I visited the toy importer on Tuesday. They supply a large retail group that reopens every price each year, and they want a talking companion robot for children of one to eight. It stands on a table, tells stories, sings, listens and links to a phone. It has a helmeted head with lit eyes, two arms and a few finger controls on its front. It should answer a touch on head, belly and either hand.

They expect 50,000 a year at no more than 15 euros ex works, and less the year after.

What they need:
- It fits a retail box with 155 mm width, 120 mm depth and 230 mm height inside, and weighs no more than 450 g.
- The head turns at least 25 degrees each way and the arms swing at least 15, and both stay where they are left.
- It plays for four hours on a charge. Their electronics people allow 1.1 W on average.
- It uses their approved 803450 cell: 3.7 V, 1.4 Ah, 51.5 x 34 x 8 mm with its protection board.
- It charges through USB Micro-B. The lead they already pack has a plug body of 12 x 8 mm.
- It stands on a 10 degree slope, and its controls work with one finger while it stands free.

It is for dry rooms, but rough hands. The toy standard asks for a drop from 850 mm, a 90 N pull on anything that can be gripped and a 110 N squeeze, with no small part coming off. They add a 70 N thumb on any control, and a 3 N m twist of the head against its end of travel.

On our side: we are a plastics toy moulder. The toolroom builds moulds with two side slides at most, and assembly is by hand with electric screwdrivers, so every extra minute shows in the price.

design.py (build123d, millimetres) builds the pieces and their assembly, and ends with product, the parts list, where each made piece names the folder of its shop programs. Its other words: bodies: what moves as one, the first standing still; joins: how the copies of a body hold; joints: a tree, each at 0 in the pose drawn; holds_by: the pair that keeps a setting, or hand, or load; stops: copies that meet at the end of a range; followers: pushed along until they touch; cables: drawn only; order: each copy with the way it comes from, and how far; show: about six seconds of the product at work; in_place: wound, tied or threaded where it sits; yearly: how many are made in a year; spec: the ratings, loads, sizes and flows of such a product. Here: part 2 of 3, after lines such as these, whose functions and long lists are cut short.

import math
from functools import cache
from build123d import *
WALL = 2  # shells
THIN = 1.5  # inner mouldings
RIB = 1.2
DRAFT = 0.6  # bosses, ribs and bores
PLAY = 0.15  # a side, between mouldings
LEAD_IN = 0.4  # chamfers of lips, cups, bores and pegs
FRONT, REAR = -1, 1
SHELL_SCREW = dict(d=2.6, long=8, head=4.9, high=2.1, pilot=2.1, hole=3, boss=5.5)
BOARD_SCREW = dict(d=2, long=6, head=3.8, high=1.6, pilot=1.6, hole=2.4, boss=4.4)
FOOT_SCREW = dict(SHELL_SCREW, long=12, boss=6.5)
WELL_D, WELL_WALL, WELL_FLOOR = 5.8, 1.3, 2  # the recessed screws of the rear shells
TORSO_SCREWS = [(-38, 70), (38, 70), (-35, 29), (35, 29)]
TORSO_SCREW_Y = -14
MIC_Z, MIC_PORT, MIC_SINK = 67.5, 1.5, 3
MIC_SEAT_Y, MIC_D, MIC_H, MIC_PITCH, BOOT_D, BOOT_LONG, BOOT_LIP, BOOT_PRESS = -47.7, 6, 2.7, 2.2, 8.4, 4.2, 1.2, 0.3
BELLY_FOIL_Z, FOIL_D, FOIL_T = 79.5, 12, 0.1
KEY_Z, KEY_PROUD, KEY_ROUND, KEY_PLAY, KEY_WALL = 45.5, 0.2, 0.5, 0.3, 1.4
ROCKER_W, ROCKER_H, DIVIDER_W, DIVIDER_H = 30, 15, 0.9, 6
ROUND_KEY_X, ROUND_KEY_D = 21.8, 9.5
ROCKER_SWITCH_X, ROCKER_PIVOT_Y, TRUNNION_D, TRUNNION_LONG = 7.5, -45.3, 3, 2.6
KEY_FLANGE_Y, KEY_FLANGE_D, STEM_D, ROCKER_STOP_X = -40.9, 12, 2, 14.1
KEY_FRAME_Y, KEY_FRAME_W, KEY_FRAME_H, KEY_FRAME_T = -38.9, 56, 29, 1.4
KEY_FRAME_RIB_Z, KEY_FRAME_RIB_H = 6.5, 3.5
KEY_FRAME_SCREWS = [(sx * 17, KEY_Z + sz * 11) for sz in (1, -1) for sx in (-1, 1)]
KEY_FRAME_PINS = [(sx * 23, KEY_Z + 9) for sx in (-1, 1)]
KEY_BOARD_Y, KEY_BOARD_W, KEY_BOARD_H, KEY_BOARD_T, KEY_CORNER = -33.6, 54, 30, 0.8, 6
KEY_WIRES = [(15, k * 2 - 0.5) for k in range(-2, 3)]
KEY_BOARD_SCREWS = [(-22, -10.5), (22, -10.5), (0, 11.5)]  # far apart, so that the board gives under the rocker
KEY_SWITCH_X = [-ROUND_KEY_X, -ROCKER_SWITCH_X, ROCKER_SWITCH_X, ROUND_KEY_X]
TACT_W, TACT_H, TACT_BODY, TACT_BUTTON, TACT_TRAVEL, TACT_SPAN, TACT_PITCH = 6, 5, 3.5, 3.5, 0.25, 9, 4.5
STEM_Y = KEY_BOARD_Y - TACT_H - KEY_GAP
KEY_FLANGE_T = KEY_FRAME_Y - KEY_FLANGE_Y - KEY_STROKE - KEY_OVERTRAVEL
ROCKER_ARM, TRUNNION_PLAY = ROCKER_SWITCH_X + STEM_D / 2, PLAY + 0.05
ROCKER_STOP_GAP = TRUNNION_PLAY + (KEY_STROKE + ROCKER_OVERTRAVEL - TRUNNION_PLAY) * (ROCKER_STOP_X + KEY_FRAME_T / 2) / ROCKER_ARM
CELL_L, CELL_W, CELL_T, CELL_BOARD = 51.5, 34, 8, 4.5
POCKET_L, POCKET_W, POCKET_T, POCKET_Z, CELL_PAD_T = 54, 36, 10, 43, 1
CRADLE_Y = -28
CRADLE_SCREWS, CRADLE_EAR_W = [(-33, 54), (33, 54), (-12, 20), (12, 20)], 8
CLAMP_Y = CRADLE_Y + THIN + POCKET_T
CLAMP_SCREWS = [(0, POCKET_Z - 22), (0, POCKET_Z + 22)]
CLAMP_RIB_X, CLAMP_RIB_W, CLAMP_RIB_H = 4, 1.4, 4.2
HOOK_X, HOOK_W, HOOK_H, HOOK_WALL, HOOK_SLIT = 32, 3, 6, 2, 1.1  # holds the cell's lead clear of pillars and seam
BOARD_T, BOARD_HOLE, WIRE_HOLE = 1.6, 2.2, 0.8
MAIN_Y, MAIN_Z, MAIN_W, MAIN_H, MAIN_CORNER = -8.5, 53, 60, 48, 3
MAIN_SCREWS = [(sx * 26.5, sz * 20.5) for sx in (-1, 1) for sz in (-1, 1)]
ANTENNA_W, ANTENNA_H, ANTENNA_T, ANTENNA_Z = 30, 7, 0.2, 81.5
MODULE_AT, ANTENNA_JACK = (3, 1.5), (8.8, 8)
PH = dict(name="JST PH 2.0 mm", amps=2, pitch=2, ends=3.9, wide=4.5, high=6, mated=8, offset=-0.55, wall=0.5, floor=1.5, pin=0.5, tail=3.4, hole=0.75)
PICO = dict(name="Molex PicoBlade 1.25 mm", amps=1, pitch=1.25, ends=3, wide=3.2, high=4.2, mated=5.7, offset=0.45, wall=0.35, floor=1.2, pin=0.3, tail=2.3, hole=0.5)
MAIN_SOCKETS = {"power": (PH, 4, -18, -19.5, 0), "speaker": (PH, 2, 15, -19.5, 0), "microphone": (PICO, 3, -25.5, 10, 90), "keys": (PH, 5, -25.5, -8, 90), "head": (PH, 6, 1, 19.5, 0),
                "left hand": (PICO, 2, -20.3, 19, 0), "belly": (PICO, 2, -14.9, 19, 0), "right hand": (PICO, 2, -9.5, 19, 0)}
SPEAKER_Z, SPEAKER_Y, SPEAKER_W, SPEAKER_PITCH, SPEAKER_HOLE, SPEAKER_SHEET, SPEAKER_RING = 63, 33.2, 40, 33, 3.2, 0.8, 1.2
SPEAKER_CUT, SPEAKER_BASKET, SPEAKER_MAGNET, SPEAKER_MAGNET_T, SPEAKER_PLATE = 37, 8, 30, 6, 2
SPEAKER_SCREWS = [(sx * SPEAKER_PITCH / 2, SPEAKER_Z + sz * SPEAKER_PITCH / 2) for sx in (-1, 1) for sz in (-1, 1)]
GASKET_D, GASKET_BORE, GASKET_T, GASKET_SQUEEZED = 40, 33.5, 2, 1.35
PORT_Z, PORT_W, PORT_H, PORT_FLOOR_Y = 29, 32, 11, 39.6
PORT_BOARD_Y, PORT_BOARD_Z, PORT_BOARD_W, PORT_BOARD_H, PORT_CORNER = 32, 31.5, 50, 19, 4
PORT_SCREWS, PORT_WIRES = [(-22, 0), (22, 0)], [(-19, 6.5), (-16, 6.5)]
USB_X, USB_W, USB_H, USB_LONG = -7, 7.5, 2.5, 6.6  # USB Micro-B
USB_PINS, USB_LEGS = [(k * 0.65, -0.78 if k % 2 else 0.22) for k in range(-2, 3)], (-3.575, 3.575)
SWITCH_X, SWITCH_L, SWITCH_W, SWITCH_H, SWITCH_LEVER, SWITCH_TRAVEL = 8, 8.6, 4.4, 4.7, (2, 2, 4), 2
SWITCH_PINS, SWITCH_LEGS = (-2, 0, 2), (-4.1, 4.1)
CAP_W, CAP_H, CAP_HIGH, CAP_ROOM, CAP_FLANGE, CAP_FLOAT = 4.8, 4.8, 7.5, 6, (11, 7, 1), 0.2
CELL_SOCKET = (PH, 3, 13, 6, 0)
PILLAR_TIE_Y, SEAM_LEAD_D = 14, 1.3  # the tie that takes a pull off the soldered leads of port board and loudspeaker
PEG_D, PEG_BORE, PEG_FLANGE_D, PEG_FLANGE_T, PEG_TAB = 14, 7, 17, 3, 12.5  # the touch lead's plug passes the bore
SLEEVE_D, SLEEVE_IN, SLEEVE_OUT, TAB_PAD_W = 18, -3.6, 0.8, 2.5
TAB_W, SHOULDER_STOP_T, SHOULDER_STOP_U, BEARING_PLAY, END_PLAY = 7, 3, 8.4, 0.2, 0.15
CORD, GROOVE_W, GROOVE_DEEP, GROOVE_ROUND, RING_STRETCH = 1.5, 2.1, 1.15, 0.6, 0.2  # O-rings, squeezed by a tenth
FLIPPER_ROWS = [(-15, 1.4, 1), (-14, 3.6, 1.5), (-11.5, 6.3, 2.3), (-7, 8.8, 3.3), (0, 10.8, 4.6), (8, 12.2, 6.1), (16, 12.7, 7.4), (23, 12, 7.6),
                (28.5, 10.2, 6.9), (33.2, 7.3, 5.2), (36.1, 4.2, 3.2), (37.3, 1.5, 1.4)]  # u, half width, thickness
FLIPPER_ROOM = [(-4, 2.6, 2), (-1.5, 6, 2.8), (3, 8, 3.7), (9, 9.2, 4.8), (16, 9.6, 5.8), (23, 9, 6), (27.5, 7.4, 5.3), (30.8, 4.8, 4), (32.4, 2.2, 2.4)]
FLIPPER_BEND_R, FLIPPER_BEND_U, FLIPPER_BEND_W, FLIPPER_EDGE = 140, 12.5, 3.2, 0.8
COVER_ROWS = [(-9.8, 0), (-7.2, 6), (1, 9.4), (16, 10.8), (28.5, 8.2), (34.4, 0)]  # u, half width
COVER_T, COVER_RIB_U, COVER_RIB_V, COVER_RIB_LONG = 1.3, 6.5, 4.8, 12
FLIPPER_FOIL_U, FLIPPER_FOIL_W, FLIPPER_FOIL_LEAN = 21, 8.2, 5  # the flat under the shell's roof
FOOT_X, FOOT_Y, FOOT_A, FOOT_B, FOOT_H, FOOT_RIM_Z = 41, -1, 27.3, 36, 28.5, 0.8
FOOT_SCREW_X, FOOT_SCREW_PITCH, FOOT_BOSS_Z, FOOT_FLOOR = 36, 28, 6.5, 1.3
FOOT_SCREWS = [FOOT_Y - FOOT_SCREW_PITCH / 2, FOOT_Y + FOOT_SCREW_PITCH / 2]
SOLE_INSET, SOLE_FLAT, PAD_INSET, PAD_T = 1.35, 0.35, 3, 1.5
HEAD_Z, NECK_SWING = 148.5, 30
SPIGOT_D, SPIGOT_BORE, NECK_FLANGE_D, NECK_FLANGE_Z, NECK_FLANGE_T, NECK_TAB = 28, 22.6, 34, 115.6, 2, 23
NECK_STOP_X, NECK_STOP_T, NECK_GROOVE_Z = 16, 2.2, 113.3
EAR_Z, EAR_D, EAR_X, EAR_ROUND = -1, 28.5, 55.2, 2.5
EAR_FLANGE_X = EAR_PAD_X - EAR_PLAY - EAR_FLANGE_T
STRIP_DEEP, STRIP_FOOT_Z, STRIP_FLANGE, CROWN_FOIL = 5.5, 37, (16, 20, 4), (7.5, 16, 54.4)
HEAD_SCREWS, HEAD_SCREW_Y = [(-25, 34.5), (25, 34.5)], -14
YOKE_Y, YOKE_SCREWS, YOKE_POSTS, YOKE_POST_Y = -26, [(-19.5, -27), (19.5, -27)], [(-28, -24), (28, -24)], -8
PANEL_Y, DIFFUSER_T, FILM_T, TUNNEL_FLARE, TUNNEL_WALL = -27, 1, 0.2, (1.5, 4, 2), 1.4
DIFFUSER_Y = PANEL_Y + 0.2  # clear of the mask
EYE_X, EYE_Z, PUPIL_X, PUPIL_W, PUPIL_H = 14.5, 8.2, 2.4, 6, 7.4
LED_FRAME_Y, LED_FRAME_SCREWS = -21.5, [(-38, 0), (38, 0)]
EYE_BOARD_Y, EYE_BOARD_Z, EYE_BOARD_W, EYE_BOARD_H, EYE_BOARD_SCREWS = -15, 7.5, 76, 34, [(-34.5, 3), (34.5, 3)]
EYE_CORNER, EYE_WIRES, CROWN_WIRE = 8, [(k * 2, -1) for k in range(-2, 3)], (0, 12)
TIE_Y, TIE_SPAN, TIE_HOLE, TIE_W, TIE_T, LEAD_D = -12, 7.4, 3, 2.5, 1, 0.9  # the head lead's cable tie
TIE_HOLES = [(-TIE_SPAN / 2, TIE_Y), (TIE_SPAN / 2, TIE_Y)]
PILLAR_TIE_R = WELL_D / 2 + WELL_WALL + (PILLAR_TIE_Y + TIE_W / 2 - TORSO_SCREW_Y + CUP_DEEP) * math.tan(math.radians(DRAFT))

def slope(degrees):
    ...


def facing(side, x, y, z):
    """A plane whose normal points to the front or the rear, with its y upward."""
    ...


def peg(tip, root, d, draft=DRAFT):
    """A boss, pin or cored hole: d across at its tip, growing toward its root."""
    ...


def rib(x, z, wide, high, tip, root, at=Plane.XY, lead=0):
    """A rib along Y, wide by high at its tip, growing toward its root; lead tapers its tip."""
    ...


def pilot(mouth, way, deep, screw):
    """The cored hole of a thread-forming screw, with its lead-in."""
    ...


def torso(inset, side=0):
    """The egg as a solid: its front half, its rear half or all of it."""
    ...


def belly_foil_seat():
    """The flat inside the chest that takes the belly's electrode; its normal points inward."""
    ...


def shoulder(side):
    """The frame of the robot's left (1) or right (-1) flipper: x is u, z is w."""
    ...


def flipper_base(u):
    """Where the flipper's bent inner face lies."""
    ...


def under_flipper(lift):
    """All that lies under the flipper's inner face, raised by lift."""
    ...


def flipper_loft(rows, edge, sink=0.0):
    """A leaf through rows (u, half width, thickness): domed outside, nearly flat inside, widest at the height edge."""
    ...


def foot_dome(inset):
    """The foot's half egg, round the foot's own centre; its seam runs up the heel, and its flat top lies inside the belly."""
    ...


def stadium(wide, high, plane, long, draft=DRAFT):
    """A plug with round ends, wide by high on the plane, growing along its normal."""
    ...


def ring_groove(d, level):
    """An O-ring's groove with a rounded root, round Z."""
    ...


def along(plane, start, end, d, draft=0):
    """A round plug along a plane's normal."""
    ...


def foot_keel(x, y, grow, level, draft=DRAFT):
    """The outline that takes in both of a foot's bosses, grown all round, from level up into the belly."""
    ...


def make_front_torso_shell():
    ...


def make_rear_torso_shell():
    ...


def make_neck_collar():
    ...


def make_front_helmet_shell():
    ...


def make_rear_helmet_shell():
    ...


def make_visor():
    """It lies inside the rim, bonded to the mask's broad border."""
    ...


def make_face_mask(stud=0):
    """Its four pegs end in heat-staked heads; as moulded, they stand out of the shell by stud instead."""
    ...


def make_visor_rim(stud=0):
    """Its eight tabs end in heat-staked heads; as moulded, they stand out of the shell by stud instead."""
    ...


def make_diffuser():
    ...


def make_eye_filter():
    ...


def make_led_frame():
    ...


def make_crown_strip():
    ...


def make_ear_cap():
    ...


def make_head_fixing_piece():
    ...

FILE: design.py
# Flippers and feet


def cover_plug(grow):
    points = [(u + grow * (u - FLIPPER_BEND_U) / 20, half + grow * (half > 0)) for u, half in COVER_ROWS]
    with BuildPart() as plug:
        with BuildSketch():
            with BuildLine():
                Spline(*points, *((u, -half) for u, half in points[-2:0:-1]), periodic=True)
            make_face()
        extrude(amount=10, both=True)
        add(under_flipper(COVER_T), mode=Mode.INTERSECT)
    return plug.part.solid()


def flipper_foil_seat():
    """The flat under the flipper's roof that takes the hand's electrode; its normal points into the flipper."""
    return Plane(origin=(FLIPPER_FOIL_U, 0, FLIPPER_FOIL_W), x_dir=(0, 1, 0), z_dir=(-slope(FLIPPER_FOIL_LEAN), 0, -1))


def make_flipper_shell():
    with BuildPart() as room:
        add(flipper_loft(FLIPPER_ROOM, FLIPPER_EDGE))
        split(bisect_by=flipper_foil_seat())
        add(along(flipper_foil_seat(), 0, 2.5, FOIL_D + 0.6, 15))
    with BuildPart() as shell:
        add(flipper_loft(FLIPPER_ROWS, FLIPPER_EDGE))
        add(cover_plug(0.1), mode=Mode.SUBTRACT)
        add(room.part, mode=Mode.SUBTRACT)
    return shell.part


def make_flipper_cover():
    neck_low, neck_high = SLEEVE_IN - END_PLAY, SLEEVE_OUT + END_PLAY
    with BuildPart() as ribs:  # cemented to the shell's roof, they take the peg's load past the thin plate
        with BuildSketch(Plane.XY.offset(flipper_base(COVER_RIB_U) + COVER_T / 3)):
            with Locations(*[(COVER_RIB_U, way * COVER_RIB_V) for way in (-1, 1)]):
                Rectangle(COVER_RIB_LONG, THIN)
        extrude(amount=6, taper=1)
        add(flipper_loft([(u, half, thick - 0.1) for u, half, thick in FLIPPER_ROOM], FLIPPER_EDGE), mode=Mode.INTERSECT)
    with BuildPart() as cover:
        add(peg((0, 0, neck_high), (0, 0, neck_high + FLIPPER_BEND_W), PEG_FLANGE_D))  # shoulder
        with BuildSketch(Plane.XY.offset(TAB_PAD_W)):  # pad over the tab, up to which the slides reach
            RectangleRounded(PEG_TAB + 0.1, TAB_W + 0.2, 0.8, align=(Align.MIN, Align.CENTER))
        extrude(amount=FLIPPER_BEND_W, taper=-DRAFT)
        add(under_flipper(COVER_T / 2), mode=Mode.INTERSECT)
        with BuildSketch(Plane.XY.offset(neck_low)) as flange:  # flange with its stop tab
            Circle(PEG_FLANGE_D / 2)
            RectangleRounded(PEG_TAB, TAB_W, 0.8, align=(Align.MIN, Align.CENTER))
            fillet(flange.vertices().group_by(Axis.X)[-3], 0.8)
        extrude(amount=PEG_FLANGE_T, dir=(0, 0, -1), taper=DRAFT)
        chamfer(cover.faces().sort_by(Axis.Z)[0].edges(), LEAD_IN)  # the O-ring is hooked over the tab and rolled over the flange
        add(peg((0, 0, neck_low), (0, 0, neck_high), PEG_D, 0))
        add(ring_groove(PEG_D, (SLEEVE_IN + SLEEVE_OUT) / 2), mode=Mode.SUBTRACT)
        add([cover_plug(0) - under_flipper(0), ribs.part])
        add(peg((0, 0, neck_low - PEG_FLANGE_T), (0, 0, 6), PEG_BORE, 1), mode=Mode.SUBTRACT)
    return cover.part


def belly(hand, gap):
    """The torso, grown by gap, as the foot on that side meets it."""
    return Pos(-hand * FOOT_X, -FOOT_Y, 0) * torso(-gap).rotate(Axis.Z, 90 + 90 * hand)


def foot_screws():
    return [(FOOT_SCREW_X - FOOT_X, y - FOOT_Y) for y in FOOT_SCREWS]


def make_left_foot_dome():
    sole_top = PAD_T + THIN
    with BuildPart() as room:
        add(foot_dome(WALL))
        add(belly(1, PLAY + 1.8), mode=Mode.SUBTRACT)
        add(foot_keel(FOOT_SCREW_X - FOOT_X, 0, PLAY + THIN, FOOT_BOSS_Z - FOOT_FLOOR), mode=Mode.SUBTRACT)
    with BuildPart() as dome:
        add(foot_dome(0))
        add([belly(1, PLAY), room.part], mode=Mode.SUBTRACT)
        with BuildSketch():  # the sole's rebate
            Ellipse(FOOT_A - SOLE_INSET + PLAY, FOOT_B - SOLE_INSET + PLAY)
        extrude(amount=sole_top + 0.1, mode=Mode.SUBTRACT)
        add(foot_keel(FOOT_SCREW_X - FOOT_X, 0, PLAY, FOOT_BOSS_Z), mode=Mode.SUBTRACT)  # the keel's socket
        add([peg((x, y, FOOT_BOSS_Z - 2), (x, y, FOOT_BOSS_Z), FOOT_SCREW["hole"], 0) for x, y in foot_screws()], mode=Mode.SUBTRACT)
    return dome.part


def make_right_foot_dome():
    with BuildPart() as dome:
        add(mirror(make_left_foot_dome(), about=Plane.YZ, mode=Mode.PRIVATE))
    return dome.part


def make_foot_sole():
    cup_top = FOOT_BOSS_Z - FOOT_FLOOR
    with BuildPart() as sole:
        with BuildSketch(Plane.XY.offset(FOOT_RIM_Z)):
            Ellipse(FOOT_A - SOLE_INSET, FOOT_B - SOLE_INSET)
        extrude(amount=PAD_T + THIN - FOOT_RIM_Z)
        split(bisect_by=Plane.YZ.offset(SOLE_INSET + SOLE_FLAT - FOOT_A))  # keeps the gate off the dome
        with BuildSketch():
            Ellipse(FOOT_A - PAD_INSET + 0.3, FOOT_B - PAD_INSET + 0.3)
        extrude(amount=PAD_T, mode=Mode.SUBTRACT)
        for x, y in foot_screws():
            add(peg((x, y, cup_top), (x, y, PAD_T + THIN), WELL_D + 2 * THIN, 2))
            add(peg((x, y, cup_top - FOOT_FLOOR), (x, y, PAD_T), WELL_D, 2), mode=Mode.SUBTRACT)
            add(peg((x, y, PAD_T), (x, y, cup_top), SHELL_SCREW["hole"], 0), mode=Mode.SUBTRACT)
    return sole.part


def make_foot_pad():
    with BuildPart() as pad:
        with BuildSketch():
            Ellipse(FOOT_A - PAD_INSET, FOOT_B - PAD_INSET)
            with Locations(*foot_screws()):  # the screws come out with the pad in place
                Circle(WELL_D / 2 + 0.5, mode=Mode.SUBTRACT)
        extrude(amount=PAD_T)
    return pad.part


# Keys


def key_skin(x, y, inset):
    """The belly as seen from a key's own origin."""
    return Pos(-x, -y, -KEY_Z) * torso(inset - KEY_PROUD, FRONT)


def make_rocker_key():
    base = facing(FRONT, 0, 0, 0)
    with BuildPart() as room:
        add(stadium(ROCKER_W - 2 * KEY_WALL, ROCKER_H - 2 * KEY_WALL, base, 12, -1))
        add(key_skin(0, ROCKER_PIVOT_Y, 1.8), mode=Mode.INTERSECT)
    with BuildPart() as divider:
        add(stadium(DIVIDER_W, DIVIDER_H, facing(FRONT, 0, -5, 0), 6, 2))
        add(key_skin(0, ROCKER_PIVOT_Y, 0.5), mode=Mode.SUBTRACT)
    with BuildPart() as key:
        add(stadium(ROCKER_W, ROCKER_H, base, 12, -1))
        add(key_skin(0, ROCKER_PIVOT_Y, 0), mode=Mode.INTERSECT)
        fillet(key.faces().sort_by(Axis.Y)[0].edges(), KEY_ROUND)
        add([room.part, divider.part], mode=Mode.SUBTRACT)
        for way in (-1, 1):  # trunnions and stems
            add(peg((0, 0, way * (ROCKER_H / 2 - KEY_WALL + 0.2)), (0, 0, way * (ROCKER_H / 2 + TRUNNION_LONG)), TRUNNION_D, 0))
            add(peg((way * ROCKER_SWITCH_X, STEM_Y - ROCKER_PIVOT_Y, 0), (way * ROCKER_SWITCH_X, -5, 0), STEM_D))
    return key.part


def make_left_round_key():
    base = facing(FRONT, 0, 0, 0)
    with BuildPart() as room:
        add(along(base, 12, -KEY_FLANGE_T, ROUND_KEY_D - 2 * KEY_WALL - 0.2, DRAFT))
        add(along(base, KEY_FLANGE_Y - STEM_Y, 12, STEM_D, DRAFT), mode=Mode.SUBTRACT)
        add(key_skin(ROUND_KEY_X, KEY_FLANGE_Y, 1.6), mode=Mode.INTERSECT)
    with BuildPart() as key:
        add(along(base, 12, 0, ROUND_KEY_D - 0.2, DRAFT))
        add(key_skin(ROUND_KEY_X, KEY_FLANGE_Y, 0), mode=Mode.INTERSECT)
        fillet(key.faces().sort_by(Axis.Y)[0].edges(), KEY_ROUND)
        add(along(base, 0, -KEY_FLANGE_T, KEY_FLANGE_D))  # flange, key and stem
        add(rib(0, ROUND_KEY_D / 2 + 0.2, RIB, 1.6, -2.2, 0))
        add(along(base, KEY_FLANGE_Y - STEM_Y, 0, STEM_D, DRAFT))
        add(room.part, mode=Mode.SUBTRACT)
    return key.part


def make_right_round_key():
    with BuildPart() as key:
        add(mirror(make_left_round_key(), about=Plane.YZ, mode=Mode.PRIVATE))
    return key.part


def make_key_frame():
    top = KEY_BOARD_Y - KEY_FRAME_Y
    with BuildPart() as frame:
        with BuildSketch():
            RectangleRounded(KEY_FRAME_W, KEY_FRAME_H, 9)
        extrude(amount=KEY_FRAME_T + KEY_FRAME_RIB_H, taper=DRAFT)
        with BuildSketch(Plane.XY.offset(KEY_FRAME_T)):  # three pockets leave a rim and two ribs
            RectangleRounded(KEY_FRAME_W - 2 * RIB, KEY_FRAME_H - 2 * RIB, 9 - RIB)
            with GridLocations(0, 2 * KEY_FRAME_RIB_Z, 1, 2):
                Rectangle(KEY_FRAME_W, RIB, mode=Mode.SUBTRACT)
        extrude(amount=KEY_FRAME_RIB_H, taper=-DRAFT, mode=Mode.SUBTRACT)
        with BuildSketch():
            with Locations(*[(x, 0) for x in KEY_SWITCH_X]):
                Circle(TACT_BUTTON / 2 + 0.5)
            with Locations(*[(-x, z - KEY_Z) for x, z in KEY_FRAME_SCREWS]):
                Circle(BOARD_SCREW["hole"] / 2)
            with Locations(*[(-x, z - KEY_Z) for x, z in KEY_FRAME_PINS]):
                Circle(1.1)
        extrude(amount=KEY_FRAME_T, mode=Mode.SUBTRACT)
        with BuildSketch():  # stops under the rocker's ends
            with GridLocations(2 * ROCKER_STOP_X, 0, 2, 1):
                Rectangle(KEY_FRAME_T, 2 * KEY_FRAME_RIB_Z)
        extrude(amount=ROCKER_PIVOT_Y + ROCKER_STOP_GAP - KEY_FRAME_Y, taper=1)
        with BuildSketch():  # posts that close the trunnions' seats
            with GridLocations(0, ROCKER_H + TRUNNION_LONG + 0.6, 1, 2):
                Rectangle(TRUNNION_D + 2.4, 1.6)
        extrude(amount=ROCKER_PIVOT_Y + TRUNNION_D / 2 + TRUNNION_PLAY - KEY_FRAME_Y, taper=1)
        for x, y in KEY_BOARD_SCREWS:
            add(peg((x, y, top), (x, y, KEY_FRAME_T), BOARD_SCREW["boss"]))
            add(pilot((x, y, top), (0, 0, -1), top, BOARD_SCREW), mode=Mode.SUBTRACT)
    return frame.part


# Inner mouldings and die-cut pieces of the torso


def make_battery_cradle():
    top = THIN + POCKET_T
    clamp_screws = [(x, z - POCKET_Z) for x, z in CLAMP_SCREWS]
    ears = [(x, z - POCKET_Z) for x, z in CRADLE_SCREWS]
    with BuildPart() as cradle:
        with BuildSketch():
            RectangleRounded(POCKET_L + 3.6, POCKET_W + 3.6, 2.6)
        extrude(amount=top, taper=DRAFT)
        with BuildSketch():
            for x, y in ears[1::2]:
                with Locations((0, y)):
                    SlotCenterToCenter(2 * x, CRADLE_EAR_W)
            with Locations(*ears):
                Circle(SHELL_SCREW["hole"] / 2, mode=Mode.SUBTRACT)
        extrude(amount=WALL)
        add([peg((x, y, top), (x, y, 0), SHELL_SCREW["boss"]) for x, y in clamp_screws])
        with BuildSketch(Plane.XY.offset(THIN)):
            RectangleRounded(POCKET_L, POCKET_W, 1)
        extrude(amount=POCKET_T, taper=-DRAFT, mode=Mode.SUBTRACT)
        with BuildSketch(Plane.XY.offset(THIN + 2)):  # notch for the cell's leads
            with Locations((POCKET_L / 2, 0)):
                Rectangle(6, 7)
        extrude(amount=POCKET_T, taper=-2, mode=Mode.SUBTRACT)
        add([cut for x, y in clamp_screws for cut in pilot((x, y, top), (0, 0, -1), POCKET_T, SHELL_SCREW)], mode=Mode.SUBTRACT)
    return cradle.part


def make_battery_clamp():
    posts = [(x, MAIN_Z + y - POCKET_Z) for x, y in MAIN_SCREWS]
    screws = [(x, z - POCKET_Z) for x, z in CLAMP_SCREWS]
    top, low, high = MAIN_Y - CLAMP_Y, -POCKET_W / 2 - 1.7, ANTENNA_Z + ANTENNA_H / 2 + 0.5 - POCKET_Z
    with BuildPart() as clamp:
        with BuildSketch():
            with Locations((0, (low + posts[1][1] + 4) / 2)):
                RectangleRounded(MAIN_W - 1, posts[1][1] + 4 - low, 3)
            with Locations((0, high - 8)):
                RectangleRounded(ANTENNA_W + 4, 16, 3)  # carries the antenna
            RectangleRounded(2 * (CLAMP_RIB_X + CLAMP_RIB_W), screws[1][1] - screws[0][1] + 8, 1)
            with Locations(*screws):
                Circle(SHELL_SCREW["hole"] / 2, mode=Mode.SUBTRACT)
            with Locations((HOOK_X, 0)):  # the cell's wires are pressed in through its slit
                RectangleRounded(HOOK_W + 2 * HOOK_WALL, HOOK_H + 2 * HOOK_WALL, 1.5)
                RectangleRounded(HOOK_W, HOOK_H, 1, mode=Mode.SUBTRACT)
                Rectangle(2 * HOOK_W, HOOK_SLIT, align=(Align.MIN, Align.CENTER), mode=Mode.SUBTRACT)
        extrude(amount=THIN)
        with BuildSketch(Plane.XY.offset(THIN)):  # ribs from post to post
            with Locations(*[(0, y) for x, y in posts[:2]]):
                Rectangle(2 * posts[2][0], CLAMP_RIB_W)
        extrude(amount=CLAMP_RIB_H, taper=DRAFT)
        with BuildSketch(Plane.XY.offset(THIN)):  # and past both screws
            with Locations(*[(hand * CLAMP_RIB_X, posts[1][1]) for hand in (-1, 1)]):
                Rectangle(CLAMP_RIB_W, posts[1][1] - screws[0][1] + 3, align=(Align.CENTER, Align.MAX))
        extrude(amount=CLAMP_RIB_H, taper=DRAFT)
        for x, y in posts:
            add(peg((x, y, top), (x, y, THIN), BOARD_SCREW["boss"]))
            add(pilot((x, y, top), (0, 0, -1), top - RIB, BOARD_SCREW), mode=Mode.SUBTRACT)
    return clamp.part


def make_switch_cap():
    long, wide, thick = CAP_FLANGE
    with BuildPart() as cap:
        with BuildSketch():
            RectangleRounded(long, wide, 1)
        extrude(amount=thick)
        with BuildSketch(Plane.XY.offset(thick)):
            RectangleRounded(CAP_W, CAP_H, 0.6)
        with BuildSketch(Plane.XY.offset(CAP_HIGH)):
            RectangleRounded(CAP_W - 0.2, CAP_H - 0.2, 0.6)
        loft()
        fillet(cap.faces().sort_by(Axis.Z)[-1].edges(), 0.4)
        with BuildSketch():
            Rectangle(SWITCH_LEVER[0] + 2 * PLAY, SWITCH_LEVER[1] + 2 * PLAY)
        extrude(amount=SWITCH_LEVER[2], taper=DRAFT, mode=Mode.SUBTRACT)
        add(peg((0, 0, CAP_ROOM), (0, 0, 0), 1.6), mode=Mode.SUBTRACT)  # cored above the lever
    return cap.part


def make_microphone_boot():
    bore = MIC_D - BOOT_PRESS
    with BuildPart() as boot:
        with BuildSketch(Plane.XZ):
            Polygon((1, 0), (BOOT_D / 2 - 0.4, 0), (BOOT_D / 2, 0.4), (BOOT_D / 2, BOOT_LONG), (bore / 2, BOOT_LONG), (bore / 2, BOOT_LIP), (1, BOOT_LIP), align=None)
        revolve(axis=Axis.Z)
    return boot.part


def make_speaker_gasket():
    with BuildPart() as gasket:
        with BuildSketch():
            Circle(GASKET_D / 2)
            Circle(GASKET_BORE / 2, mode=Mode.SUBTRACT)
        extrude(amount=GASKET_T)
    return gasket.part


def make_battery_pad():
    with BuildPart() as pad:
        with BuildSketch():
            RectangleRounded(CELL_L - 7.5, CELL_W - 6, 2)
        extrude(amount=CELL_PAD_T)
    return pad.part


def make_touch_electrode():
    with BuildPart() as foil:
        with BuildSketch():
            Circle(FOIL_D / 2)
        extrude(amount=FOIL_T)
    return foil.part


def make_crown_electrode():
    with BuildPart() as foil:
        with BuildSketch():
            SlotOverall(CROWN_FOIL[1], CROWN_FOIL[0])
        extrude(amount=FOIL_T)
    return foil.part


# Circuit boards, bare


def socket_place(socket):
    series, ways, x, y, turn = socket
    return Location((x, y, 0), turn)


def socket_pins(socket):
    """Where the pins of a socket stand on its board."""
    series, ways = socket[:2]
    return [(socket_place(socket) * Pos((k - (ways - 1) / 2) * series["pitch"], 0)).position for k in range(ways)]


def bare_board(wide, high, corner, screws, holes=(), thick=BOARD_T):
    with BuildPart() as board:
        with BuildSketch():
            RectangleRounded(wide, high, corner)
            with Locations(*screws):
                Circle(BOARD_HOLE / 2, mode=Mode.SUBTRACT)
            for spots, d in holes:
                with Locations(*spots):
                    Circle(d / 2, mode=Mode.SUBTRACT)
        extrude(amount=thick)
    return board.part


def make_main_board():
    return bare_board(MAIN_W, MAIN_H, MAIN_CORNER, MAIN_SCREWS, [(socket_pins(socket), socket[0]["hole"]) for socket in MAIN_SOCKETS.values()])


def make_port_board():
    level = PORT_Z - PORT_BOARD_Z
    holes = [([(SWITCH_X + x, level) for x in SWITCH_PINS], 0.8), ([(SWITCH_X + x, level) for x in SWITCH_LEGS], 1.5), (socket_pins(CELL_SOCKET), PH["hole"]), (PORT_WIRES, WIRE_HOLE),
             ([(USB_X + x, level + y) for x, y in USB_PINS], 0.44), ([(USB_X + x, level) for x in USB_LEGS], 1.35)]
    return bare_board(PORT_BOARD_W, PORT_BOARD_H, PORT_CORNER, PORT_SCREWS, holes)


def make_key_board():
    return bare_board(KEY_BOARD_W, KEY_BOARD_H, KEY_CORNER, KEY_BOARD_SCREWS, [(KEY_WIRES, WIRE_HOLE)], KEY_BOARD_T)


def make_eye_board():
    return bare_board(EYE_BOARD_W, EYE_BOARD_H, EYE_CORNER, EYE_BOARD_SCREWS, [([*EYE_WIRES, CROWN_WIRE], WIRE_HOLE), (TIE_HOLES, TIE_HOLE)])


# Bought parts


def tapping_screw(screw):
    radius, head, high = screw["d"] / 2, screw["head"] / 2, screw["high"]
    with BuildPart() as part:
        with BuildSketch(Plane.XZ):
            with BuildLine():
                Polyline((0, high), (0, -screw["long"]), (0.2 * radius, -screw["long"]), (radius, 1.6 * radius - screw["long"]), (radius, 0), (head, 0), (head, high / 2))
                TangentArc((0, high), (head, high / 2), tangent=(1, 0))
            make_face()
        revolve(axis=Axis.Z)
        with BuildSketch(Plane.XY.offset(high)):  # cross recess
            Rectangle(1.1 * head, 0.25 * head)
            Rectangle(0.25 * head, 1.1 * head)
        extrude(amount=-0.6 * high, mode=Mode.SUBTRACT)
    return part.part


def make_shell_screw():
    return tapping_screw(SHELL_SCREW)


def make_board_screw():
    return tapping_screw(BOARD_SCREW)


def make_foot_screw():
    return tapping_screw(FOOT_SCREW)


def o_ring(bore):
    with BuildPart() as ring:
        Torus((bore + CORD) / 2, CORD / 2)
    return ring.part


def make_neck_o_ring():
    return o_ring(SPIGOT_D - 2 * GROOVE_DEEP)


def make_shoulder_o_ring():
    return o_ring(PEG_D - 2 * GROOVE_DEEP)


def make_cell():
    with BuildPart() as cell:
        with Locations((-CELL_BOARD / 2, 0, CELL_T / 2)):
            Box(CELL_L - CELL_BOARD, CELL_W, CELL_T)
        fillet(cell.edges().filter_by(Axis.X), 0.3 * CELL_T)
        fillet(cell.faces().sort_by(Axis.X)[0].edges(), 0.12 * CELL_T)
    return cell.part


def make_cell_protection():
    with BuildPart() as board:
        with Locations(((CELL_L - CELL_BOARD) / 2, 0, CELL_T / 2)):
            Box(CELL_BOARD, CELL_W - 1.5, 3.6)
        fillet(board.faces().sort_by(Axis.X)[-1].edges(), 0.5)
    return board.part


def make_speaker_frame():
    mouth, floor = SPEAKER_CUT / 2 - 1.5, SPEAKER_CUT / 2 - 2
    with BuildPart() as frame:
        with BuildSketch(Plane.XZ):  # pressed basket
            Polygon((0, -SPEAKER_BASKET), (floor, -SPEAKER_BASKET), (mouth + 0.9, 0), (mouth + 0.9, SPEAKER_SHEET), (mouth, SPEAKER_SHEET),
                    (floor - 0.9, SPEAKER_SHEET - SPEAKER_BASKET), (0, SPEAKER_SHEET - SPEAKER_BASKET), align=None)
        revolve(axis=Axis.Z)
        with PolarLocations(mouth, 4):
            with Locations((0, 0, -SPEAKER_BASKET / 2)):
                Box(12, 15, SPEAKER_BASKET / 2, mode=Mode.SUBTRACT)
        with BuildSketch():
            RectangleRounded(SPEAKER_W, SPEAKER_W, (SPEAKER_W - SPEAKER_PITCH) / 2)
            Circle(mouth, mode=Mode.SUBTRACT)
            with GridLocations(SPEAKER_PITCH, SPEAKER_PITCH, 2, 2):
                Circle(SPEAKER_HOLE / 2, mode=Mode.SUBTRACT)
        extrude(amount=SPEAKER_SHEET)
        with Locations((0, 0, -SPEAKER_BASKET), (0, 0, -SPEAKER_BASKET - SPEAKER_PLATE - SPEAKER_MAGNET_T)):  # pole plates
            Cylinder(SPEAKER_MAGNET / 2 - 1, SPEAKER_PLATE, align=(Align.CENTER, Align.CENTER, Align.MAX))
        with Locations((0, 0, -SPEAKER_BASKET)):
            Cylinder(5, SPEAKER_MAGNET_T + 2 * SPEAKER_PLATE, align=(Align.CENTER, Align.CENTER, Align.MAX))
    return frame.part


def make_speaker_magnet():
    with BuildPart() as magnet:
        with BuildSketch(Plane.XY.offset(-SPEAKER_BASKET - SPEAKER_PLATE)):
            Circle(SPEAKER_MAGNET / 2)
            Circle(7, mode=Mode.SUBTRACT)
        extrude(amount=-SPEAKER_MAGNET_T)
        chamfer(magnet.edges().filter_by(GeomType.CIRCLE), 0.5)
    return magnet.part


def make_speaker_cone():
    edge, cap, low, roll = SPEAKER_CUT / 2 - 2, 5.6, 2.5 - SPEAKER_BASKET, 3.2
    with BuildPart() as cone:
        with BuildSketch(Plane.XZ):  # edge, roll, cone and dust cap
            with BuildLine():
                for z in (SPEAKER_SHEET, SPEAKER_SHEET + 0.4):
                    Line((edge + 2, z), (edge, z))
                    ThreePointArc((edge, z), (edge - roll / 2, z + 0.35 * roll), (edge - roll, z))
                    Line((edge - roll, z), (cap, low + z))
                    ThreePointArc((cap, low + z), (cap / 2, low + z + 0.26 * cap), (0, low + z + 0.35 * cap))
                Line((edge + 2, SPEAKER_SHEET), (edge + 2, SPEAKER_SHEET + 0.4))
                Line((0, low + 0.35 * cap + SPEAKER_SHEET), (0, low + 0.35 * cap + SPEAKER_SHEET + 0.4))
            make_face()
        revolve(axis=Axis.Z)
        with BuildSketch(Plane.XY.offset(SPEAKER_SHEET)):  # card ring
            Circle(SPEAKER_W / 2 - 0.5)
            Circle(edge + 1, mode=Mode.SUBTRACT)
        extrude(amount=SPEAKER_RING)
    return cone.part


def make_speaker_terminals():
    inner = SPEAKER_MAGNET / 2 - 0.9
    with BuildPart() as terminals:
        with Locations((0, -inner, -SPEAKER_BASKET)):
            Box(10, 2.8, 1, align=(Align.CENTER, Align.MAX, Align.MAX))
        with Locations((-3, -inner, -SPEAKER_BASKET - 1), (3, -inner, -SPEAKER_BASKET - 1)):
            Box(2.4, 3.6, 0.5, align=(Align.CENTER, Align.MAX, Align.MAX))
    return terminals.part

def make_microphone():
    with BuildPart() as capsule:
        Cylinder(MIC_D / 2, MIC_H, align=(Align.CENTER, Align.CENTER, Align.MIN))
        fillet(capsule.edges().filter_by(GeomType.CIRCLE), 0.25)
        with Locations((0, 0, MIC_H)):
            Hole(0.4, 0.5)
        with GridLocations(MIC_PITCH, 0, 2, 1):  # solder pads
            Cylinder(0.65, 0.2, align=(Align.CENTER, Align.CENTER, Align.MAX))
    return capsule.part


def make_antenna():
    with BuildPart() as antenna:
        with BuildSketch():
            RectangleRounded(ANTENNA_W, ANTENNA_H, 1)
        extrude(amount=ANTENNA_T)
    return antenna.part


def make_cable_tie():
    inside = BOARD_T + LEAD_D
    with BuildPart() as tie:
        with BuildSketch(Plane.XZ):
            with Locations((0, BOARD_T - inside / 2)):
                RectangleRounded(TIE_SPAN + TIE_T, inside + 2 * TIE_T, TIE_T + 0.1)
                RectangleRounded(TIE_SPAN - TIE_T, inside, 0.1, mode=Mode.SUBTRACT)
        extrude(amount=TIE_W / 2, both=True)
        with Locations((TIE_SPAN / 2 + 1.5, 0, -0.1)):  # head
            Box(4, 4.4, 3.6, align=(Align.CENTER, Align.CENTER, Align.MAX))
    return tie.part


def make_lead_tie():
    with BuildPart() as tie:
        with BuildSketch():  # round a pillar and the wires beside it
            with Locations((SEAM_LEAD_D / 2, 0)):
                SlotCenterToCenter(SEAM_LEAD_D, 2 * (PILLAR_TIE_R + TIE_T))
                SlotCenterToCenter(SEAM_LEAD_D, 2 * PILLAR_TIE_R, mode=Mode.SUBTRACT)
        extrude(amount=TIE_W / 2, both=True)
        with Locations((0, PILLAR_TIE_R + 0.1, 0)):  # head
            Box(4, 3.6, 4.4, align=(Align.CENTER, Align.MIN, Align.CENTER))
    return tie.part


def make_key_switch():
    side, end = TACT_W / 2, TACT_SPAN / 2
    with BuildPart() as body:
        Box(TACT_W, TACT_W, TACT_BODY, align=(Align.CENTER, Align.CENTER, Align.MIN))
        with Locations((0, 0, TACT_BODY)):
            Hole(TACT_BUTTON / 2 + 0.05, 1 + TACT_TRAVEL)
        with BuildSketch(Plane.XZ.offset(-TACT_PITCH / 2), Plane.XZ.offset(TACT_PITCH / 2)):  # gull-wing legs
            Polygon((side - 0.3, 1.3), (side - 0.3, 1), (side + 0.4, 1), (side + 0.4, 0), (end, 0), (end, 0.3), (side + 0.7, 0.3), (side + 0.7, 1.3), align=None)
            mirror(about=Plane.YZ)
        extrude(amount=0.35, both=True)
    return body.part


def make_key_switch_button():
    with BuildPart() as button:
        with BuildSketch(Plane.XY.offset(TACT_BODY - 1)):
            Circle(TACT_BUTTON / 2)
        extrude(amount=TACT_H - TACT_BODY + 1)
        chamfer(button.edges().group_by(Axis.Z)[-1], 0.15)
    return button.part


def make_power_switch():
    with BuildPart() as body:
        Box(SWITCH_L, SWITCH_W, SWITCH_H, align=(Align.CENTER, Align.CENTER, Align.MIN))
        with Locations((0, 0, SWITCH_H)):
            Box(SWITCH_LEVER[0] + SWITCH_TRAVEL + 0.2, SWITCH_LEVER[1] + 0.2, 2, mode=Mode.SUBTRACT)
        with BuildSketch():
            with Locations(*[(x, 0) for x in SWITCH_PINS]):
                Rectangle(0.6, 0.4)
            with Locations(*[(x, 0) for x in SWITCH_LEGS]):
                Rectangle(0.3, 1.1)
        extrude(amount=-3)
    return body.part


def make_power_switch_lever():
    with BuildPart() as lever:
        with Locations((-SWITCH_TRAVEL / 2, 0, SWITCH_H - 0.95)):
            Box(SWITCH_LEVER[0], SWITCH_LEVER[1], SWITCH_LEVER[2] + 0.95, align=(Align.CENTER, Align.CENTER, Align.MIN))
    return lever.part


def make_usb_socket():
    with BuildPart() as socket:
        with BuildSketch() as shell:  # USB Micro-B: 6.9 x 1.85 inside
            Rectangle(USB_W, USB_H)
            chamfer(shell.vertices().group_by(Axis.Y)[0], 0.9)
        extrude(amount=USB_LONG)
        with BuildSketch(Plane.XY.offset(USB_LONG)) as mouth:
            Rectangle(6.9, 1.85)
            chamfer(mouth.vertices().group_by(Axis.Y)[0], 0.75)
            with Locations((0, 0.3)):
                Rectangle(5, 0.6, mode=Mode.SUBTRACT)
        extrude(amount=-3.5, mode=Mode.SUBTRACT)
        with BuildSketch():
            with Locations(*USB_PINS):
                Rectangle(0.25, 0.2)
            with Locations(*[(x, 0) for x in USB_LEGS]):
                Rectangle(0.3, 1)
        extrude(amount=-2)
    return socket.part


def wire_socket(series, ways):
    """A top-entry socket, with the slot that keys the plug."""
    pins, wall, offset = (ways - 1) * series["pitch"], series["wall"], series["offset"]
    long, wide = pins + series["ends"], series["wide"]
    with BuildPart() as socket:
        with Locations((0, offset)):
            Box(long, wide, series["high"], align=(Align.CENTER, Align.CENTER, Align.MIN))
        with BuildSketch(Plane.XY.offset(series["high"])):
            with Locations((0, offset)):
                Rectangle(long - 2 * wall, wide - 2 * wall)
            with Locations((0, offset - math.copysign((wide - wall) / 2, offset))):
                Rectangle(pins - wall, 2 * wall)
        extrude(amount=series["floor"] - series["high"], mode=Mode.SUBTRACT)
        with BuildSketch(Plane.XY.offset(-series["tail"])):
            with GridLocations(series["pitch"], 0, ways, 1):
                Rectangle(series["pin"], series["pin"])
        extrude(amount=series["tail"] + series["high"] - 1)
    return socket.part


def wire_plug(series, ways):
    """A crimp housing, in its socket's coordinates."""
    pins, wall, offset = (ways - 1) * series["pitch"], series["wall"], series["offset"]
    long, wide = pins + series["ends"], series["wide"]
    with BuildPart() as plug:
        with BuildSketch(Plane.XY.offset(series["floor"])):
            with Locations((0, offset)):
                Rectangle(long - 2 * wall - 0.1, wide - 2 * wall - 0.1)
            with Locations((0, offset - math.copysign(wide / 2 - wall, offset))):
                Rectangle(pins - wall - 0.1, 2 * wall)
        extrude(amount=series["mated"] - series["floor"])
        with Locations((0, offset, series["mated"])):  # grip flange
            Box(long, wide, 1, align=(Align.CENTER, Align.CENTER, Align.MAX))
        with BuildSketch(Plane.XY.offset(series["floor"])):
            with GridLocations(series["pitch"], 0, ways, 1):
                Rectangle(series["pin"], series["pin"])
        extrude(amount=series["high"] - series["floor"] - 0.8, mode=Mode.SUBTRACT)
    return plug.part


def make_two_way_socket():
    return wire_socket(PH, 2)


def make_three_way_socket():
    return wire_socket(PH, 3)


def make_four_way_socket():
    return wire_socket(PH, 4)


def make_five_way_socket():
    return wire_socket(PH, 5)


def make_six_way_socket():
    return wire_socket(PH, 6)


def make_small_two_way_socket():
    return wire_socket(PICO, 2)


def make_small_three_way_socket():
    return wire_socket(PICO, 3)


def make_two_way_plug():
    return wire_plug(PH, 2)


def make_three_way_plug():
    return wire_plug(PH, 3)


def make_four_way_plug():
    return wire_plug(PH, 4)


def make_five_way_plug():
    return wire_plug(PH, 5)


def make_six_way_plug():
    return wire_plug(PH, 6)


def make_small_two_way_plug():
    return wire_plug(PICO, 2)


def make_small_three_way_plug():
    return wire_plug(PICO, 3)


# Places
HANDS = (1, -1)  # the robot's left, then its right
HEAD = Pos(0, 0, HEAD_Z)
EYE_BOARD = HEAD * facing(FRONT, 0, EYE_BOARD_Y + BOARD_T, EYE_BOARD_Z).location
KEY_BOARD = facing(FRONT, 0, KEY_BOARD_Y + KEY_BOARD_T, KEY_Z).location
MAIN_BOARD = facing(REAR, 0, MAIN_Y, MAIN_Z).location
PORT_BOARD = facing(REAR, 0, PORT_BOARD_Y - BOARD_T, PORT_BOARD_Z).location
PORTS = facing(REAR, 0, PORT_BOARD_Y, PORT_Z).location
SPEAKER = facing(REAR, 0, SPEAKER_Y, SPEAKER_Z).location
CELL = facing(REAR, 0, CRADLE_Y + THIN + CELL_PAD_T, POCKET_Z).location
MICROPHONE = facing(FRONT, 0, MIC_SEAT_Y + BOOT_LIP + MIC_H, MIC_Z).location
KEY_SWITCHES = [facing(FRONT, x, KEY_BOARD_Y, KEY_Z).location * Rot(0, 0, 90) for x in KEY_SWITCH_X]
FEET = [Pos(hand * FOOT_X, FOOT_Y, 0) * Rot(0, 0, 90 - 90 * hand) for hand in HANDS]
SOCKETS = {name: MAIN_BOARD * Pos(0, 0, BOARD_T) * socket_place(socket) for name, socket in MAIN_SOCKETS.items()}
SOCKETS["cell"] = PORT_BOARD * socket_place(CELL_SOCKET) * Rot(180, 0, 0)
LEADS = {**MAIN_SOCKETS, "cell": CELL_SOCKET}
TOUCH_LEADS = ("left hand", "belly", "right hand")
LEAD_TIE = Plane(origin=(TORSO_SCREWS[2][0], PILLAR_TIE_Y, TORSO_SCREWS[2][1]), x_dir=(1, 0, 0), z_dir=(0, -1, 0)).location


def heads(spots, y, side=REAR):
    """Screws along Y whose heads bear at y and look toward side."""
    return [facing(side, x, y, z).location for x, z in spots]


def board_heads(board, spots, on_top):
    return [board * Pos(x, y, BOARD_T) if on_top else board * Pos(x, y, 0) * Rot(180, 0, 0) for x, y in spots]


if __name__ == "__main__":
    shell_screw, board_screw, ear_cap, eye_filter = make_shell_screw(), make_board_screw(), make_ear_cap(), make_eye_filter()
    flipper_shell, flipper_cover, shoulder_o_ring, electrode = make_flipper_shell(), make_flipper_cover(), make_shoulder_o_ring(), make_touch_electrode()
    foot_sole, foot_pad, foot_screw, key_switch, key_switch_button = make_foot_sole(), make_foot_pad(), make_foot_screw(), make_key_switch(), make_key_switch_button()
    assembly = Compound(children=[
        Location() * make_front_torso_shell(),  # Front torso shell-1
        Location() * make_rear_torso_shell(),  # Rear torso shell-1
        Location() * make_neck_collar(),  # Neck collar-1
        Pos(0, 0, NECK_GROOVE_Z) * make_neck_o_ring(),  # Neck O-ring-1
        HEAD * make_front_helmet_shell(),  # Front helmet shell-1
        HEAD * make_rear_helmet_shell(),  # Rear helmet shell-1
        HEAD * make_face_mask(),  # Face mask-1
        HEAD * make_visor(),  # Visor-1
        HEAD * make_visor_rim(),  # Visor rim-1
        HEAD * facing(FRONT, 0, DIFFUSER_Y + DIFFUSER_T, 0).location * make_diffuser(),  # Diffuser-1
        *[HEAD * facing(FRONT, hand * EYE_X, DIFFUSER_Y, EYE_Z).location * eye_filter for hand in HANDS],  # Eye filter
        HEAD * make_led_frame(),  # LED frame-1
        EYE_BOARD * make_eye_board(),  # Eye board-1
        EYE_BOARD * Pos(0, TIE_Y) * make_cable_tie(),  # Cable tie-1
        HEAD * make_crown_strip(),  # Crown strip-1
        HEAD * Location((0, 0, CROWN_FOIL[2] - FOIL_T), 90) * make_crown_electrode(),  # Crown electrode-1
        *[HEAD * Location((hand * EAR_FLANGE_X, 0, EAR_Z), (0, hand * 90, 0)) * ear_cap for hand in HANDS],  # Ear cap
        HEAD * facing(REAR, 0, YOKE_Y, YOKE_POSTS[0][1]).location * make_head_fixing_piece(),  # Head fixing piece-1
        *[shoulder(hand).location * flipper_shell for hand in HANDS],  # Flipper shell
        *[shoulder(hand).location * flipper_cover for hand in HANDS],  # Flipper cover
        *[shoulder(hand).location * Pos(0, 0, (SLEEVE_IN + SLEEVE_OUT) / 2) * shoulder_o_ring for hand in HANDS],  # Shoulder O-ring
        *[shoulder(hand).location * flipper_foil_seat().location * electrode for hand in HANDS],  # Touch electrode
        belly_foil_seat().location * electrode,  # Touch electrode-3
        Pos(FOOT_X, FOOT_Y, 0) * make_left_foot_dome(),  # Left foot dome-1
        Pos(-FOOT_X, FOOT_Y, 0) * make_right_foot_dome(),  # Right foot dome-1
        *[foot * foot_sole for foot in FEET],  # Foot sole
        *[foot * foot_pad for foot in FEET],  # Foot pad
        Pos(0, ROCKER_PIVOT_Y, KEY_Z) * make_rocker_key(),  # Rocker key-1
        Pos(ROUND_KEY_X, KEY_FLANGE_Y, KEY_Z) * make_left_round_key(),  # Left round key-1
        Pos(-ROUND_KEY_X, KEY_FLANGE_Y, KEY_Z) * make_right_round_key(),  # Right round key-1
        facing(REAR, 0, KEY_FRAME_Y, KEY_Z).location * make_key_frame(),  # Key frame-1
        KEY_BOARD * make_key_board(),  # Key board-1
        *[place * key_switch for place in KEY_SWITCHES],  # Key switch
        *[place * key_switch_button for place in KEY_SWITCHES],  # Key switch button
        facing(REAR, 0, MIC_SEAT_Y, MIC_Z).location * make_microphone_boot(),  # Microphone boot-1
        MICROPHONE * make_microphone(),  # Microphone-1
        facing(REAR, 0, CRADLE_Y, POCKET_Z).location * make_battery_cradle(),  # Battery cradle-1
        CELL * Pos(-CELL_BOARD / 2, 0, -CELL_PAD_T) * make_battery_pad(),  # Battery pad-1
        CELL * make_cell(),  # Cell-1
        CELL * make_cell_protection(),  # Cell protection-1
        facing(REAR, 0, CLAMP_Y, POCKET_Z).location * make_battery_clamp(),  # Battery clamp-1
        facing(REAR, 0, CLAMP_Y + THIN, ANTENNA_Z).location * make_antenna(),  # Antenna-1
        MAIN_BOARD * make_main_board(),  # Main board-1
        SOCKETS["speaker"] * make_two_way_socket(),  # Two-way socket-1
        SOCKETS["cell"] * make_three_way_socket(),  # Three-way socket-1
        SOCKETS["power"] * make_four_way_socket(),  # Four-way socket-1
        SOCKETS["keys"] * make_five_way_socket(),  # Five-way socket-1
        SOCKETS["head"] * make_six_way_socket(),  # Six-way socket-1
        SOCKETS["microphone"] * make_small_three_way_socket(),  # Small three-way socket-1
        *[SOCKETS[name] * make_small_two_way_socket() for name in TOUCH_LEADS],  # Small two-way socket
        SOCKETS["speaker"] * make_two_way_plug(),  # Two-way plug-1
        SOCKETS["cell"] * make_three_way_plug(),  # Three-way plug-1
        SOCKETS["power"] * make_four_way_plug(),  # Four-way plug-1
        SOCKETS["keys"] * make_five_way_plug(),  # Five-way plug-1
        SOCKETS["head"] * make_six_way_plug(),  # Six-way plug-1
        SOCKETS["microphone"] * make_small_three_way_plug(),  # Small three-way plug-1
        *[SOCKETS[name] * make_small_two_way_plug() for name in TOUCH_LEADS],  # Small two-way plug
        SPEAKER * make_speaker_frame(),  # Speaker frame-1
        SPEAKER * make_speaker_magnet(),  # Speaker magnet-1
        SPEAKER * make_speaker_cone(),  # Speaker cone-1
        SPEAKER * make_speaker_terminals(),  # Speaker terminals-1
        SPEAKER * Pos(0, 0, SPEAKER_SHEET + SPEAKER_RING) * make_speaker_gasket(),  # Speaker gasket-1
        LEAD_TIE * make_lead_tie(),  # Lead tie-1
        PORT_BOARD * make_port_board(),  # Port board-1
        PORTS * Pos(USB_X, 0, 0) * make_usb_socket(),  # USB socket-1
        PORTS * Pos(SWITCH_X, 0, 0) * make_power_switch(),  # Power switch-1
        PORTS * Pos(SWITCH_X, 0, 0) * make_power_switch_lever(),  # Power switch lever-1
        PORTS * Pos(SWITCH_X - SWITCH_TRAVEL / 2, 0, SWITCH_H + CAP_FLOAT) * make_switch_cap(),  # Switch cap-1
        *[place * shell_screw for place in heads(TORSO_SCREWS, TORSO_SCREW_Y + WELL_FLOOR)],  # Torso screw
        *[HEAD * place * shell_screw for place in heads(HEAD_SCREWS, HEAD_SCREW_Y + WELL_FLOOR) + heads(YOKE_POSTS, YOKE_POST_Y + WELL_FLOOR)],  # Helmet screw
        *[HEAD * place * shell_screw for place in heads(YOKE_SCREWS, YOKE_Y + WALL)],  # Fixing piece screw
        *[place * shell_screw for place in heads(CRADLE_SCREWS, CRADLE_Y + WALL) + heads(CLAMP_SCREWS, CLAMP_Y + THIN)],  # Battery screw
        *[place * shell_screw for place in heads(SPEAKER_SCREWS, SPEAKER_Y, FRONT)],  # Speaker screw
        *[foot * Location((x, y, FOOT_BOSS_Z - 2 * FOOT_FLOOR), (180, 0, 0)) * foot_screw for foot in FEET for x, y in foot_screws()],  # Foot screw
        *[place * board_screw for place in [HEAD * head for head in heads(LED_FRAME_SCREWS, LED_FRAME_Y + THIN)] + board_heads(EYE_BOARD, EYE_BOARD_SCREWS, False)],  # Eye screw
        *[place * board_screw for place in heads(KEY_FRAME_SCREWS, KEY_FRAME_Y + KEY_FRAME_T) + board_heads(KEY_BOARD, KEY_BOARD_SCREWS, False)],  # Key screw
        *[place * board_screw for place in board_heads(MAIN_BOARD, MAIN_SCREWS, True) + board_heads(PORT_BOARD, PORT_SCREWS, False)],  # Board screw
    ])


def made(name, material, finish, **more):
    return {name: {"folder": name.lower().replace(" ", "_"), "material": material, "finish": finish, **more}}


def bought(name, what, material, finish, grams, **more):
    return {name: {"bought": what, "material": material, "finish": finish, "grams": grams, **more}}


def copies(name, *numbers):
    return [f"{name}-{number}" for number in numbers]


def put(names, way=(0, 1, 0), travel=70):
    return {"put": [names] if isinstance(names, str) else names, "from": list(way), "travel": travel}


def flipper_steps(n):
    """The electrode comes with its lead, whose plug is passed through the peg before the cover is cemented on."""
    inward = -shoulder(HANDS[n - 1]).z_dir
    return {"group": f"flipper {n}", "steps": [{"put": [f"Flipper shell-{n}"]}, put(f"Touch electrode-{n}", inward, 10), put(f"Flipper cover-{n}", inward, 15),
                                               {"put": [f"Shoulder O-ring-{n}"], "in_place": "opened"}]}  # stretched over the flange


WHITE, BLACK, DARK_CHROME = "#f4f5f5 plastic", "#111214 plastic", "#56524e chrome"
TO_FRONT, FROM_BELOW = (0, -1, 0), (0, 0, -1)
CELL_NAME = "lithium polymer pouch cell 803450, 3.7 V, 1.4 Ah, with protection board and 10k NTC thermistor"
SPEAKER_NAME = "full-range loudspeaker 40 x 40 x 18, 4 ohm, 3 W"
TACT_NAME = "tactile switch 6 x 6 x 5, surface mount, 1.6 N"
SWITCH_NAME = "slide switch SPDT OS102011MS2Q, 8.6 x 4.4 x 4.7, 2 mm travel, lever 2 x 2 x 4"
CONNECTORS = {"Two-way": ["speaker"], "Three-way": ["cell"], "Four-way": ["power"], "Five-way": ["keys"], "Six-way": ["head"], "Small three-way": ["microphone"], "Small two-way": TOUCH_LEADS}


def connector_name(series, ways):
    return f"{series['name']} connector, {ways}-way socket and plug, {series['amps']} A"


def main_connectors(part):
    return [f"{kind} {part}-{n}" for kind, leads in CONNECTORS.items() for n, lead in enumerate(leads, 1) if lead in MAIN_SOCKETS]


def wire(d, colour, *way):
    """A wire through (body, point, direction) stops."""
    return {"d": d, "finish": f"{colour} pvc", "through": [[body, Vector(at), Vector(heading).normalized()] for body, at, heading in way]}


def pin(name, k, leaving=True):
    """The stop where wire k stands in a plug."""
    series, ways = LEADS[name][:2]
    top = Plane(SOCKETS[name] * Pos((k - (ways - 1) / 2) * series["pitch"], 0, series["mated"]))
    return "torso", top.origin, top.z_dir * (1 if leaving else -1)


def spot(place, x, y, z=0):
    return (place * Pos(x, y, z)).position


def flipper_wire(hand, *way):
    side, place = ("left" if hand > 0 else "right"), shoulder(hand).location
    out, down, name = shoulder(hand).z_dir, shoulder(hand).x_dir, f"{side} flipper"
    return wire(0.8, "white", pin(f"{side} hand", 0), *way, ("torso", spot(place, -0.5, 0, -10), out), (name, spot(place, -0.5, 0, 1.2), out),
                (name, spot(place, 3.6, 0, 5.2), down + out * 0.2), (name, spot(place * flipper_foil_seat().location, 0, 0, FOIL_T + 0.3), down + out * 0.1))


def tied(k):
    """The stops where wire k of four enters and leaves the lead tie, on its way forward."""
    turn = math.radians(16 * (k - 1.5))
    return [("torso", spot(LEAD_TIE, *((PILLAR_TIE_R + SEAM_LEAD_D / 2) * way for way in (math.cos(turn), math.sin(turn))), end * TIE_W / 2), -Y) for end in (-1, 1)]


X, Y, Z = Vector(1, 0, 0), Vector(0, 1, 0), Vector(0, 0, 1)
RIBBON = ("red", "black", "yellow", "green", "blue")
CABLES = [
    # The three leads that cross the torso's seam all reach to -X, where the back is laid beside the front while they are plugged in. From hook and tie
    # they have 135 (cell), 135 (power) and 95 mm (loudspeaker) free, where that takes 90, 110 and 80, and their loops fold into the middle of the belly, inside the pillars.
    *(wire(SEAM_LEAD_D, colour, ("torso", spot(CELL, CELL_L / 2, 1.5 * (1 - k), CELL_T / 2), -X), ("torso", (-HOOK_X, CLAMP_Y, POCKET_Z + 1.5 * (1 - k)), Y),
           ("torso", (-HOOK_X, -1, POCKET_Z + 1.5 * (1 - k)), Y), ("torso", (-27, 7 + 1.5 * k, 56), (0.4, 0, 1)), ("torso", (-8, 7 + 1.5 * k, 65), X), ("torso", (12, 7 + 1.5 * k, 65), X),
           ("torso", (22, 7 + 1.5 * k, 55), -Z), ("torso", (10, 8.5, 45.5 - 1.5 * k), (-1, 0, -0.2)), ("torso", (-3, 12 - 1.5 * k, 39.5), (-1, 0.2, -0.2)), pin("cell", k, False))
      for k, colour in enumerate(RIBBON[:3])),
    *(wire(SEAM_LEAD_D, colour, ("torso", spot(PORT_BOARD, *PORT_WIRES[k]), -Y), ("torso", (9, 22.5 + 1.5 * k, 30 + 1.5 * k), (-1, 0, -0.3)), ("torso", (-22, 23.5, 27 + 1.4 * k), -X), *tied(k),
           ("torso", (-23, 5.5 + 1.5 * k, 21), (0.7, 0, -0.7)), ("torso", (-6, 12 + 1.5 * k, 12), (1, 0.3, 0)), ("torso", (15, 16 + 1.5 * k, 16), (1, 0, 0.6)), ("torso", (27, 15 + 1.5 * k, 32), (0.2, 0, 1)),
           ("torso", (29, 15 + 1.5 * k, 47), Z), ("torso", (23, 15 + 1.5 * k, 54), -X), ("torso", (17 - 2 * k, 14, 44), (0, -0.3, -1)), pin("power", 2 + k, False)) for k, colour in enumerate(RIBBON[:2])),
    *(wire(SEAM_LEAD_D, colour, ("torso", spot(SPEAKER, 6 * k - 3, -17, -SPEAKER_BASKET - 1.5), -Y), ("torso", (-11, 17.5 + 1.5 * k, 44.5), -X), ("torso", (-23, 23.5, 34 + 1.5 * k), (-0.6, 0.2, -1)), *tied(2 + k),
           ("torso", (-21, 5.5 + 1.5 * k, 26), (1, 0, -0.6)), ("torso", (0, 7 + 1.5 * k, 17), X), ("torso", (17, 9 + 1.5 * k, 24), Z), ("torso", (6, 10 + 1.5 * k, 32), -X),
           ("torso", (-7, 9 + 1.5 * k, 33.5), -X), pin("speaker", k, False)) for k, colour in enumerate(RIBBON[:2])),
    *(wire(0.9, colour, ("torso", spot(MICROPHONE, (k - 0.5) * MIC_PITCH, 0, -0.2), Y), ("torso", (14, -33, 66.5 + 1.2 * k), (1, 0.2, 0)), ("torso", (33, -15, 62 + 1.2 * k), Y),
           ("torso", (33.5, -0.8, 61.8 + 1.2 * k), Y), ("torso", (29.5, 3.2, 61.8 + 1.2 * k), -X), pin("microphone", k, False)) for k, colour in enumerate(RIBBON[:2])),
    *(wire(0.9, colour, ("torso", spot(KEY_BOARD, x, y), Y), ("torso", (x + 3.3, -29.1, KEY_Z + y), X), ("torso", (28.5, -29.3, KEY_Z + y), X), ("torso", (34.5, -23, KEY_Z + y), Y),
           ("torso", (34.5, 1.2, KEY_Z + y), Y), ("torso", (30, 5.5, KEY_Z + y), -X), pin("keys", k, False)) for k, ((x, y), colour) in enumerate(zip(KEY_WIRES, RIBBON))),
    *(wire(LEAD_D, colour, pin("head", k + (k > 0)), ("torso", (2 - 2 * k, 6, 78), Z), ("torso", (2.4 - 1.2 * k, 6, 104), Z), ("head", (2.4 - 1.2 * k, 6, 122), (0, 0.2, 1)),
           ("head", (2.4 - 1.2 * k, -2, 132), -Y), ("head", spot(EYE_BOARD, 2.4 - 1.2 * k, TIE_Y - 3, -LEAD_D / 2), Z), ("head", spot(EYE_BOARD, 2.4 - 1.2 * k, TIE_Y + 1.5, -LEAD_D / 2), Z),
           ("head", spot(EYE_BOARD, 3.2 - 1.6 * k, TIE_Y + 8, -4.5), Z), ("head", spot(EYE_BOARD, *EYE_WIRES[4 - k]), -Y)) for k, colour in enumerate(RIBBON)),
    wire(0.8, "white", ("head", spot(EYE_BOARD, *CROWN_WIRE), Y), ("head", (0, -3, 180), Z), ("head", (0, 0, HEAD_Z + CROWN_FOIL[2] - FOIL_T), Z)),
    flipper_wire(1, ("torso", (25, 5, 77), (1, 0, 0.6))),
    wire(0.8, "white", pin("belly", 0), ("torso", (17, 3.5, 77), (0.3, 0, 1)), ("torso", (21, -3, 82), -Y), ("torso", (20, -20, 81), (-0.4, -1, 0)),
         ("torso", belly_foil_seat().origin + belly_foil_seat().z_dir * FOIL_T, -belly_foil_seat().z_dir)),
    flipper_wire(-1, ("torso", (3, 9.5, 73), -X), ("torso", (-18, 9, 76), (-1, -0.3, 0.1))),
    wire(1.1, "grey", ("torso", (-13, CLAMP_Y + THIN + ANTENNA_T, ANTENNA_Z), Y), ("torso", (-13, -2.5, 74), -Z), ("torso", spot(MAIN_BOARD, *ANTENNA_JACK, 4.8), (0.6, 0, -1))),
]

product = {
    "name": "Children's talking companion robot toy",
    "yearly": 50000,
